# 80 mm face mill for small vertical mills

## Who needs it, and why
Jobbing and repair shops with Morse taper 3 spindles need an indexable face mill that leaves a flat floor and a square shoulder in mild steel.

## Goals
- Worn edges are changed with the tool in the spindle.
- A crash that ruins the cutting end must not scrap the taper. The shop renews the damaged end with hand tools and does no regrinding.

## Targets
- Cutting diameter: 80 ±0.2 mm
- Shoulder: 90 ±0.5 degrees
- Table feed: at least 250 mm/min at 500 rpm and 0.1 mm a tooth
- Working torque: 40 N m, with interrupted cuts
- Only the cutting edges touch the work; everything else stays at least 0.5 mm clear
- Reach below the spindle's gauge plane: 85 mm at most
- Mass: 1.7 kg at most, as one hand holds the tool while the other turns the drawbar

## Must fit
- **Spindle:** Morse taper 3 to ISO 296, 23.825 mm at the gauge plane, taper 1 in 19.922, tail end 81 mm above that plane. It turns clockwise seen from above.
- **Drawbar:** M12, needing 24 mm of thread depth and pulling about 15 kN.
- **Inserts:** APMT 1604, which customers already stock: an 85 degree parallelogram, 16.5 mm between ends, 9.525 mm wide and 4.76 mm thick, with 11 degree flanks and a 4.4 mm hole. They are sold separately.

## Use and environment
- 500 to 800 rpm in mild steel; a typical pass is 40 mm wide
- Chips, cutting fluid and open storage
- Fitted and removed several times a day

## Volume
- 3,000 a year, in batches

**Design reasoning**

**1. What the cut asks of the tool**

At the 40 mm cutting radius, 40 N m is 1 kN on one edge if a single tooth takes it all. That force also bends the tool, so reach matters as much as torque. The diameter tolerance allows each edge 0.1 mm of radial error, shared between pockets, inserts and every joint up to the spindle.

**2. A separate head on a tapered arbor**

A one-piece tool would have no joint and no centring error, but one crash would scrap the taper. I split it into an arbor and a toothed body, joined by the standard 27 mm pilot with a 12 mm tenon drive.

The pilot is 26.987 to 27.000 mm and the bore 27 H7, so the play is at most 0.034 mm. That moves the head 0.017 mm off centre, and a new body needs no adjustment.

The flange is 47 mm across and 19.5 mm long: 16.5 mm for the key pockets and 3 mm of steel behind them. It starts 8.5 mm below the gauge plane, so the cone seats first.

**3. Holding the taper**

At 15 kN of pull and a friction coefficient of 0.1, the cone holds 15,000 × 0.1 × 0.011 / (0.025 + 0.1) = 132 N m, about three times the working torque. It needs no tang.

The neck above the flange is 23.3 mm across. Bending there is 1 kN × 69 mm / 1,239 mm³ = 56 MPa, or about 123 MPa with a notch factor of 2.2 for its 0.8 mm root radius. Quenched and tempered 42CrMo4 bears about 400 MPa in rotating bending. An induction-hardened skin, 54 HRC and about 1 mm deep, protects the taper from daily fitting and leaves the threads tough.

**4. Driving the head**

An M12 bolt at 70 N m clamps with about 70 / (0.2 × 0.012) = 29 kN. Friction at the flange would then carry 29 kN × 0.1 × 19 mm = 55 N m. That is too little margin for interrupted cuts on an oily face.

Tenons in one piece with the flange would block the wheel that grinds its face. I use two loose keys, 11.98 mm wide, in round-ended pockets. They stand 5.5 mm into a slot 7 mm deep, so 1.5 mm stays free and the body seats on the flange. Each key carries 40 N m / (2 × 19.2 mm) = 1.04 kN on about 5 × 7 mm of slot flank, or 30 MPa. The overhang concentrates the pressure at the pocket's mouth: 1.04 kN / (10.2 × 7 mm) × (1 + 6 × 8.1 / 10.2) = 84 MPa.

**5. Clamping behind the cutting plane**

The bolt's 18 mm head would fall through the 27 mm bore, so a 35 mm washer bridges it. The pilot ends 3.5 mm short of the washer, and the clamping force therefore passes through the body.

The recess is 42 mm across and its floor lies 23.5 mm from the back face. The bolt's head ends at 45.5 mm, 1 mm inside the steel front.

**6. Teeth and chip room**

Five teeth would only just reach 250 mm/min. Six give 6 × 0.1 × 500 = 300 mm/min. A 40 mm pass along a shoulder spans 90 degrees of the cutter, so six teeth at 60 degrees keep one or two in the cut; four would leave one.

Each gullet has a wall 28 mm out from the centre line and a 15 mm radius at its foot, which turns the chip outward. It also leaves a straight path for the screwdriver.

**7. A square shoulder from a raked insert**

The seats lean 5 degrees for a positive axial rake, which lowers the cutting force. The lean alone would bring the edge's upper end about 0.11 mm nearer the axis, using 0.4 of the 0.5 degrees allowed. Turning each seat 0.4 degrees about its cutting corner corrects this.

The insert rests on a flat seat and two 11 degree walls, 3.5 mm high. The M4 hole stands 0.1 mm nearer to both walls than the insert's hole, so the screw's conical head pulls the insert into the corner.

**8. Cutting the body hard**

Quenching after the pockets are milled would distort them. I start from wear steel at 450 HB and accept slower cuts. The body narrows from its 78 mm rim to a waist, which saves about a quarter of a kilogram against a plain cylinder.

**Making the pieces**

- **Cutter body:** turned from both ends, slotted, ground on bore and back, then milled tooth by tooth from those ground faces. Each pocket, gullet and screw hole is reached from one direction. Nickel plated, with the fits masked.
- **Arbor:** turned, drilled and tapped, key pockets milled, induction-hardened, then ground between its chamfered mouths. Undercuts let the wheel run out; the ground faces are oiled.
- **Drive keys:** C45 milled from flat bar, hardened to 42 HRC, ground on the flanks and oiled.
- **Clamp washer:** C45 turned and parted from bar, hardened to 42 HRC and blackened.
- **Bought:** one M12 × 30 and two M4 × 8 cap screws to ISO 4762, and six M4 × 10 insert screws with 60 degree heads and six-lobe sockets.

**Assembly**

1. Press the keys into the flange and fit their screws at 3 N m with thread locker.
2. Slide the body over the pilot, slot over keys, until it meets the flange.
3. Fit the washer and tighten the centre bolt to 70 N m.
4. Run the insert screws in lightly. The user tightens them to 3 N m on the inserts.

**Check against the brief**

| Target | Verdict |
|---|---|
| Edges changed in the spindle | Met: the driver enters through the gullet |
| Cutting end renewed, taper kept | Renewal met: one bolt releases the body. Survival of the taper isn't shown: it slips at 132 N m, or 3.3 kN on one edge, while the keys still hold, and slipping can score it. Whether an insert breaks sooner must be worked out before release, then tested; if not, the head needs a weaker link |
| 80 ±0.2 mm | Nominally 80.0 mm; to be tested with inserts. Clamping for the pocket cuts may add about 0.02 mm of run-out |
| 90 ±0.5 degrees | Nominally square; to be tested in a cut |
| 250 mm/min | Met: 300 mm/min |
| 40 N m | Met by calculation: the taper holds about 132 N m, the neck sees about 123 MPa of the 400 MPa it bears in fatigue, and the key flanks 84 MPa at most, against a yield strength near 650 MPa. The shocks of interrupted cuts are to be tested |
| 0.5 mm clearance | Met: 1 mm at the rim, 0.9 mm at the front |
| Reach of 85 mm | Met: 28 + 47.4 = 75.4 mm |
| 1.7 kg | Met: about 1.5 kg, to which the inserts add about 0.05 kg |
| Spindle, drawbar and inserts | Taper and drawbar met: full thread to 25 mm depth. Insert fit to be tested |
| Fluid, storage and repeated fitting | To be tested; the ground fits rely on oil |
| 3,000 a year | Open: the machining time of the 450 HB body has yet to be worked out |

**Weak spots I accept**

- A full 80 mm slot, 2 mm deep at 0.2 mm a tooth, needs an estimated 89 N m. The taper's margin against slip then falls to 132 / 89 = 1.5, and the neck's fatigue margin to about the same. This is not a cut for regular use.
- The cutting plane lies 47.4 mm from the body's back, where 50 mm is usual for this size. Swapping in another make of body means resetting the tool length.
- Insert length over the corners varies between makers, so the end wall must be checked with the inserts actually bought.
- At the ends of their tolerances, the keys need a light tap into their pockets.

design.py (build123d, millimetres) builds the pieces and their assembly, and ends with product, the parts list, where each made piece names the folder of its shop programs. Its other words: order: each copy with the way it comes from, and how far; show: about six seconds of the product at work; stands: false if it is held, hung or bolted down; mounted: what a wall, door or bench holds; spins: how it spins; part_of: the larger machine; yearly: how many are made in a year; spec: the ratings, loads, sizes and flows of such a product; tolerances: datums, sizes and fits that matter, by piece.

FILE: design.py
"""80 mm six-tooth shoulder face mill on a Morse taper 3 arbor, as sold: screws in the pockets, inserts packed separately."""
from math import cos, radians, sqrt, tan

from build123d import *


EDGE = 0.5  # usual chamfer and root radius
DRILL_POINT = 140
M4, M4_CORE, M4_PITCH = 4, 3.4, 0.7
M12, M12_CORE, M12_PITCH = 12, 10.2, 1.75
TAP_LEAD = 3  # pitches of part-cut thread beyond the full thread

# Shank: Morse taper 3 with an M12 drawbar thread, DIN 228 A / ISO 296
GAUGE_D, GAUGE_Z, TAPER, TAPER_END = 23.825, 81, 1 / 19.922, 86
TAIL_D, TAIL_L, TAIL_R = 18.5, 8, 1
DRAWBAR_THREAD, DRAWBAR_DRILL = 25 + TAP_LEAD * M12_PITCH, 34
CENTRE_D, CENTRE_ANGLE = 14, 60  # the mouths at both ends are the grinding centres
UNDERCUT, UNDERCUT_L, UNDERCUT_R = 0.4, 3, 0.8  # wheel run-outs on both sides of the flange
FLANGE_D, FLANGE_Z, FLANGE_L, FLANGE_R = 47, 89.5, 19.5, 1
FACE_Z = FLANGE_Z + FLANGE_L

# Cutter mounting: 27 mm pilot, h6 in H7, with a 12 mm tenon drive, ISO 6462 / DIN 138
BORE_D, PILOT_PLAY, PILOT_L, LEAD_IN = 27, 0.01, 20, 1
PILOT_D = BORE_D - PILOT_PLAY
PILOT_BAND = 0.013  # h6, down from the bore's size
ARBOR_L = FACE_Z + PILOT_L
BOLT_L, BOLT_THREAD, BOLT_DRILL = 30, 18 + TAP_LEAD * M12_PITCH, 26
SLOT_W, SLOT_DEPTH = 12.4, 7
KEYWAY_W, KEYWAY_L, KEY_END_GAP = 12, 16.5, 0.3
KEY_FACE, KEY_SCREW_DROP = 23.2, 8  # from the axis, and below the flange's face
KEY_T, KEY_RISE, KEY_PLAY = 8, 5.5, 0.02  # a push fit: the keyway drives the key, and the screw only keeps it in
KEY_W = KEYWAY_W - KEY_PLAY
KEYWAY_ROUND = KEY_SCREW_DROP - KEYWAY_L + KEYWAY_W / 2  # centre of the round end, from the screw
KEY_ROUND = KEYWAY_ROUND + KEY_END_GAP
KEY_TOP = KEY_SCREW_DROP + KEY_RISE
KEY_HOLE, KEY_CBORE_D, KEY_CBORE = 4.5, 8, 5
KEY_SCREW_L, KEY_THREAD, KEY_DRILL = 8, 5.8 + TAP_LEAD * M4_PITCH, 9
WASHER_D, WASHER_TOP_D, WASHER_HOLE, WASHER_T, WASHER_BEVEL = 35, 25, 13, 10, 3

# Cutter body; heights count from its back face
BODY_H = 46.5
HUB_D, HUB_H, HUB_R = 65.5, 10, 1
NECK_D, NECK_Z, NECK_R = 58, 15.5, 9  # where the neck's two cones meet, and their blend
RIM_D, RIM_Z, RIM_R = 78, 31, 6  # where the cone meets the rim, and their blend
DISH_D, DISH_ANGLE, DISH_R = 60, 30, 20
RECESS_D, LIP_R = 42, 2
FLOOR_Z, FLOOR_R = 23.5, 1.5  # floor of the recess
LIP_Z = BODY_H - (DISH_D - RECESS_D) / 2 * tan(radians(DISH_ANGLE))

# A tooth, in the plane of its seat: x outward, y from the front toward the hub, z the way it cuts
TEETH, TOOTH_ANGLE = 6, -14  # the first seat, from the drive slot
RAKE, SEAT_BEHIND = 5, 1  # axial rake, and the seat's front edge behind the centre line
TOE = 0.4  # degrees about the cutting corner, so that the raked edge cuts a square shoulder
GULLET_X, GULLET_Y, GULLET_R = 28, 29, 15  # wall, foot and the curve between them
POCKET_DEPTH = 3.5
RELIEF_AT, RELIEF_D, RELIEF_DEPTH = (32.1, 14.1), 4.8, 0.3  # wide enough to take out the corner that the end mill leaves

# The pocket takes an APMT 1604 insert, ISO 1832: an 85 degree parallelogram with 11 degree flanks
INSERT_L, INSERT_W, INSERT_T, INSERT_SKEW, FLANK = 16.5, 9.525, 4.76, 5, 11  # its length is that between the ends, 17.25 over the corners
CUT_D = 80
INSERT_X = sqrt((CUT_D / 2) ** 2 - (INSERT_T - SEAT_BEHIND) ** 2) - INSERT_W / 2  # its long edge lies on the cutting circle
INSERT_Y = 7.3
PULL = 0.1  # the screw stands nearer to both walls, and draws the insert against them
SCREW_AT, SCREW_MOUTH = (INSERT_X - PULL, INSERT_Y + PULL), 4.6
LEAN, SKEW = tan(radians(FLANK)), tan(radians(INSERT_SKEW))
WALL_X = INSERT_X - INSERT_W / 2 + INSERT_T * LEAN
WALL_Y = INSERT_Y + (INSERT_L / 2 - INSERT_T * LEAN) / cos(radians(INSERT_SKEW)) + (INSERT_X - WALL_X) * SKEW

# Insert screw M4 x 10 with a 60 degree head and a size 15 six-lobe socket, ISO 10664
SCREW_L, HEAD_D, HEAD_H, HEAD_ANGLE = 10, 5.7, 3, 60
LOBE_TIPS, LOBE_ROOTS, LOBE_R, SOCKET_DEPTH, SOCKET_MOUTH = 3.35, 2.4, 0.7, 1.8, 3.9

POSE = 22  # the keys' angle from the x axis
TORQUE = 40  # N m in the cut


def taper_r(z):
    return (GAUGE_D + (z - GAUGE_Z) * TAPER) / 2


# Turned outlines: (radius, height), and the corner's radius if it has one
SHANK = [
    (TAIL_D / 2, 0, TAIL_R), (TAIL_D / 2, TAIL_L - EDGE), (taper_r(TAIL_L), TAIL_L), (taper_r(TAPER_END), TAPER_END),
    (taper_r(TAPER_END) - UNDERCUT, TAPER_END + LEAD_IN), (taper_r(TAPER_END) - UNDERCUT, FLANGE_Z, UNDERCUT_R),
    (FLANGE_D / 2, FLANGE_Z, FLANGE_R)]
NOSE = [
    (FLANGE_D / 2, FACE_Z - EDGE), (FLANGE_D / 2 - EDGE, FACE_Z), (PILOT_D / 2 - UNDERCUT, FACE_Z, UNDERCUT_R),
    (PILOT_D / 2 - UNDERCUT, FACE_Z + UNDERCUT_L - LEAD_IN), (PILOT_D / 2, FACE_Z + UNDERCUT_L),
    (PILOT_D / 2, ARBOR_L - LEAD_IN), (PILOT_D / 2 - LEAD_IN, ARBOR_L)]
BODY_OUTSIDE = [
    (HUB_D / 2, 0, HUB_R), (HUB_D / 2, HUB_H), (NECK_D / 2, NECK_Z, NECK_R),
    (RIM_D / 2, RIM_Z, RIM_R), (RIM_D / 2, BODY_H, EDGE)]
RECESS = [
    (DISH_D / 2, BODY_H, DISH_R), (RECESS_D / 2, LIP_Z, LIP_R), (RECESS_D / 2, FLOOR_Z, FLOOR_R),
    (BORE_D / 2 + EDGE, FLOOR_Z), (BORE_D / 2, FLOOR_Z - EDGE)]
BORE_MOUTH = [(BORE_D / 2, LEAD_IN), (BORE_D / 2 + LEAD_IN, 0)]
WASHER = [(WASHER_D / 2 - EDGE, 0), (WASHER_D / 2, EDGE), (WASHER_D / 2, WASHER_T - WASHER_BEVEL), (WASHER_TOP_D / 2, WASHER_T)]

TOOTH_ANGLES = [TOOTH_ANGLE + k * 360 / TEETH for k in range(TEETH)]
SEATS = [Rot(Z=a) * Pos(CUT_D / 2, -SEAT_BEHIND, BODY_H) * Rot(-90 - RAKE, 0, -TOE) * Pos(X=-CUT_D / 2) for a in TOOTH_ANGLES]
KEY_FLOOR, KEY_SCREW_Z = KEY_FACE - KEY_T, FACE_Z - KEY_SCREW_DROP
KEYWAYS = [Rot(Z=a) * Pos(KEY_FLOOR, 0, KEY_SCREW_Z) * Plane.YZ.location for a in (0, 180)]
ON_ARBOR = Rot(Z=POSE)
ON_BODY = ON_ARBOR * Pos(Z=FACE_Z)


def cone_h(d, angle=DRILL_POINT):
    """Height of a drill's point or a countersink."""
    return d / 2 / tan(radians(angle / 2))


def turned(*rows):
    """An outline with its corners rounded, revolved about z."""
    with BuildPart() as solid:
        with BuildSketch(Plane.XZ) as half:
            Polygon(*[row[:2] for row in rows], align=None)
            for r, z, *corner in rows:
                if corner:
                    fillet(half.vertices().sort_by_distance((r, z))[0], *corner)
        revolve(axis=Axis.Z)
    return solid.part


def blind_thread(d, depth, core, drilled, mouth, angle):
    """The room of a countersunk, blind tapped hole, from z = 0 down."""
    return turned((0, 0), (0, -drilled - cone_h(core)), (core / 2, -drilled), (core / 2, -depth), (d / 2, -depth),
                  (d / 2, -cone_h(mouth - d, angle)), (mouth / 2, 0))


def key_outline(width, round_at):
    """Round at the lower end and square at the upper, about the key's screw."""
    with BuildSketch() as outline:
        with Locations((0, round_at)):
            Circle(width / 2)
            Rectangle(width, KEY_TOP - round_at, align=(Align.CENTER, Align.MIN))
    return outline.sketch


def tooth_space():
    """The chip gullet, insert pocket and corner relief ahead of one tooth."""
    with BuildPart() as space:
        with BuildSketch(Plane.XY.offset(POCKET_DEPTH)):
            with Locations((GULLET_X, GULLET_Y)):
                RectangleRounded(RIM_D / 2, RIM_D, GULLET_R, align=(Align.MIN, Align.MAX))
        extrude(amount=RIM_D / 2)
        fillet(space.edges().group_by(Axis.Z)[0], EDGE)
        with BuildSketch():  # open to the rim and to the front
            with Locations((WALL_X, WALL_Y)):
                Polygon((0, 0), (0, -INSERT_L), (INSERT_W, -INSERT_L), (INSERT_W, -INSERT_W * SKEW), align=None)
        extrude(amount=INSERT_T, taper=-FLANK)
        with Locations(RELIEF_AT):
            add(turned((0, -RELIEF_DEPTH - cone_h(RELIEF_D)), (RELIEF_D / 2, -RELIEF_DEPTH), (RELIEF_D / 2, INSERT_T), (0, INSERT_T)))
    return space.part


def make_cutter_body():
    with BuildPart() as body:
        add(turned(*BODY_OUTSIDE, *RECESS, *BORE_MOUTH))
        with BuildSketch(Plane.YZ):  # drive slot
            RectangleRounded(SLOT_W, 2 * SLOT_DEPTH, EDGE)
            RegularPolygon(SLOT_W / 2 + EDGE, 4)  # its chamfers lead the keys in
        extrude(amount=HUB_D, both=True, mode=Mode.SUBTRACT)
        with Locations(*SEATS):
            add(tooth_space(), mode=Mode.SUBTRACT)
            with Locations(SCREW_AT):  # tapped through to the tooth's back
                CounterSinkHole(M4 / 2, SCREW_MOUTH / 2, SCREW_L + HEAD_H, 90)
    return body.part


def make_arbor():
    with BuildPart() as arbor:
        add(turned((0, 0), *SHANK, *NOSE, (0, ARBOR_L)))
        with Locations(Rot(X=180)):  # for the drawbar
            add(blind_thread(M12, DRAWBAR_THREAD, M12_CORE, DRAWBAR_DRILL, CENTRE_D, CENTRE_ANGLE), mode=Mode.SUBTRACT)
        with Locations((0, 0, ARBOR_L)):  # for the centre bolt
            add(blind_thread(M12, BOLT_THREAD, M12_CORE, BOLT_DRILL, CENTRE_D, CENTRE_ANGLE), mode=Mode.SUBTRACT)
        with BuildSketch(*KEYWAYS):
            add(key_outline(KEYWAY_W, KEYWAY_ROUND))
        extrude(amount=FLANGE_D / 2, mode=Mode.SUBTRACT)
        floors = arbor.faces().filter_by(Axis.X)
        fillet(floors.edges().filter_by_position(Axis.Z, FLANGE_Z, FACE_Z - EDGE), EDGE)
        with Locations(*KEYWAYS):
            add(blind_thread(M4, KEY_THREAD, M4_CORE, KEY_DRILL, SCREW_MOUTH, 90), mode=Mode.SUBTRACT)
    return arbor.part


def make_drive_key():
    with BuildPart() as key:
        with BuildSketch():
            add(key_outline(KEY_W, KEY_ROUND))
        extrude(amount=KEY_T)
        chamfer(key.edges().filter_by(Plane.XY), EDGE)
        with Locations((0, 0, KEY_T)):
            CounterBoreHole(KEY_HOLE / 2, KEY_CBORE_D / 2, KEY_CBORE)
    return key.part


def make_clamp_washer():  # bridges the bore under the bolt's head
    with BuildPart() as washer:
        add(turned((0, 0), *WASHER, (0, WASHER_T)))
        Hole(WASHER_HOLE / 2)
        chamfer(washer.edges().filter_by(GeomType.CIRCLE).group_by(SortBy.RADIUS)[0], EDGE)
    return washer.part


def cap_screw(d, length, head_d, hexagon):
    """ISO 4762, with the underside of its head at z = 0."""
    with BuildPart() as screw:
        Cylinder(head_d / 2, d, align=(Align.CENTER, Align.CENTER, Align.MIN))
        fillet(screw.edges().sort_by(Axis.Z)[-1], d / 8)
        Cylinder(d / 2, length, align=(Align.CENTER, Align.CENTER, Align.MAX))
        chamfer(screw.edges().sort_by(Axis.Z)[0], EDGE)
        with BuildSketch(Plane.XY.offset(d)):
            RegularPolygon(hexagon / 2, 6, major_radius=False)
        extrude(amount=-0.55 * d, mode=Mode.SUBTRACT)
        add(turned((0, d - cone_h(d)), (d / 2, d), (0, d)), mode=Mode.SUBTRACT)  # the socket's countersunk mouth
    return screw.part


def make_centre_bolt():
    return cap_screw(M12, BOLT_L, head_d=18, hexagon=10)


def make_key_screw():
    return cap_screw(M4, KEY_SCREW_L, head_d=7, hexagon=3)


def make_insert_screw():
    """The head's cone meets the thread at z = 0."""
    tip = HEAD_H - SCREW_L
    with BuildPart() as screw:
        add(turned((0, tip), (M4 / 2 - EDGE, tip), (M4 / 2, tip + EDGE), (M4 / 2, 0),
                   (HEAD_D / 2, cone_h(HEAD_D - M4, HEAD_ANGLE)), (HEAD_D / 2, HEAD_H, EDGE), (0, HEAD_H)))
        with BuildSketch(Plane.XY.offset(HEAD_H)):
            Circle(LOBE_TIPS / 2)
            with PolarLocations(LOBE_ROOTS / 2 + LOBE_R, 6):
                Circle(LOBE_R, mode=Mode.SUBTRACT)
        extrude(amount=-SOCKET_DEPTH, mode=Mode.SUBTRACT)
        add(turned((0, HEAD_H - cone_h(SOCKET_MOUTH)), (SOCKET_MOUTH / 2, HEAD_H), (0, HEAD_H)), mode=Mode.SUBTRACT)
    return screw.part


if __name__ == "__main__":
    key, key_screw, insert_screw = make_drive_key(), make_key_screw(), make_insert_screw()
    assembly = Compound(children=[
        ON_ARBOR * make_arbor(),  # Arbor-1
        *[ON_ARBOR * keyway * key for keyway in KEYWAYS],  # Drive key
        *[ON_ARBOR * keyway * Pos(Z=KEY_T - KEY_CBORE) * key_screw for keyway in KEYWAYS],  # Key screw
        ON_BODY * make_cutter_body(),  # Cutter body-1
        ON_BODY * Pos(Z=FLOOR_Z) * make_clamp_washer(),  # Clamp washer-1
        ON_BODY * Pos(Z=FLOOR_Z + WASHER_T) * make_centre_bolt(),  # Centre bolt-1
        *[ON_BODY * seat * Pos(*SCREW_AT, -cone_h(SCREW_MOUTH - M4, 90)) * insert_screw for seat in SEATS],  # Insert screw
    ])

KEYS, KEY_SCREWS = ["Drive key-1", "Drive key-2"], ["Key screw-1", "Key screw-2"]
INSERT_SCREWS = [f"Insert screw-{k + 1}" for k in range(TEETH)]
CUTTING_SEAT = Plane(ON_BODY * SEATS[0] * Pos(INSERT_X, INSERT_Y / 2))
PILOT_SKIN = [0, PILOT_D / 2, FACE_Z + PILOT_L / 2]


def put(copies, places, travel):
    """Steps that bring each copy in square to its seat."""
    return [{"put": [copy], "from": list(Plane(ON_ARBOR * place).z_dir), "travel": travel} for copy, place in zip(copies, places)]


product = {
    "name": "80 mm indexable face mill on a Morse taper 3 arbor",
    "yearly": 3000,
    # It cuts only once the user has screwed in six bought APMT 1604 inserts
    "pieces": {
        "Cutter body": {"folder": "cutter_body", "material": "wear steel 450 HB", "finish": "#c4c6c8 matt nickel"},
        "Arbor": {"folder": "arbor", "material": "alloy steel 42CrMo4", "finish": "bright steel"},
        "Drive key": {"folder": "drive_key", "material": "steel C45", "finish": "steel"},
        "Clamp washer": {"folder": "clamp_washer", "material": "steel C45", "finish": "blackened steel"},
        "Centre bolt": {"bought": f"ISO4762 M{M12}x{BOLT_L}", "finish": "blackened steel"},
        "Key screw": {"bought": f"ISO4762 M{M4}x{KEY_SCREW_L}", "finish": "blackened steel"},
        "Insert screw": {"bought": f"insert screw M{M4}x{SCREW_L}, 60 degree head, six-lobe 15", "finish": "bright steel",
                         "material": "alloy steel 42CrMo4", "grams": 1,
                         "threads": [{"male": True, "d": M4, "pitch": M4_PITCH, "from": [0, 0, 0], "to": [0, 0, HEAD_H - SCREW_L]}]},
    },
    "tolerances": {  # the fit that centres the cutter, h6 in H7
        "Arbor": {"datums": [[0, FLANGE_D / 2 - 2 * EDGE, FACE_Z], PILOT_SKIN, [KEY_FLOOR, 0, FACE_Z - 2 * EDGE]],
                  "features": [{"at": PILOT_SKIN, "size": [PILOT_PLAY - PILOT_BAND, PILOT_PLAY]}]},
        "Cutter body": {"features": [{"at": [0, BORE_D / 2, PILOT_L / 2], "size": "H7"}]},
    },
    "part_of": "vertical milling machine",
    "stands": False,
    "mounted": ["Arbor-1"],  # by its taper, which holds three times the torque at a drawbar pull of 15 kN
    "spins": {"axis": [0, 0, 1], "at": [0, 0, 0]},  # not freely: the machine's spindle carries and drives it, seats leading
    "order": [
        {"put": ["Arbor-1"]},
        *put(KEYS, KEYWAYS, 15),
        *put(KEY_SCREWS, KEYWAYS, 20),  # screwed in to 3 N m with thread locker
        {"put": ["Cutter body-1"], "from": [0, 0, 1], "travel": 30},
        {"put": ["Clamp washer-1"], "from": [0, 0, 1], "travel": 30},
        {"put": ["Centre bolt-1"], "from": [0, 0, 1], "travel": 50},  # screwed in to 70 N m
        *put(INSERT_SCREWS, SEATS, 40),  # screwed in lightly, and by the user to 3 N m on an insert
    ],
    "show": [{"move": {"spin": 1080}, "seconds": 6, "steady": True}],
    "spec": {
        "size": [RIM_D, RIM_D, FACE_Z + BODY_H],  # over the circle that the bare teeth sweep
        "grams": 1500,
        "mates": [["Arbor-1", "M12"]],  # the drawbar; the shank also mates with a Morse taper 3 socket
        # The whole torque on one tooth; an insert spreads it over the seat and walls
        "loads": [{"on": "Cutter body-1", "newtons": round(1000 * TORQUE / INSERT_X),
                   "way": list(-CUTTING_SEAT.z_dir), "at": list(CUTTING_SEAT.origin)}],
    },
}
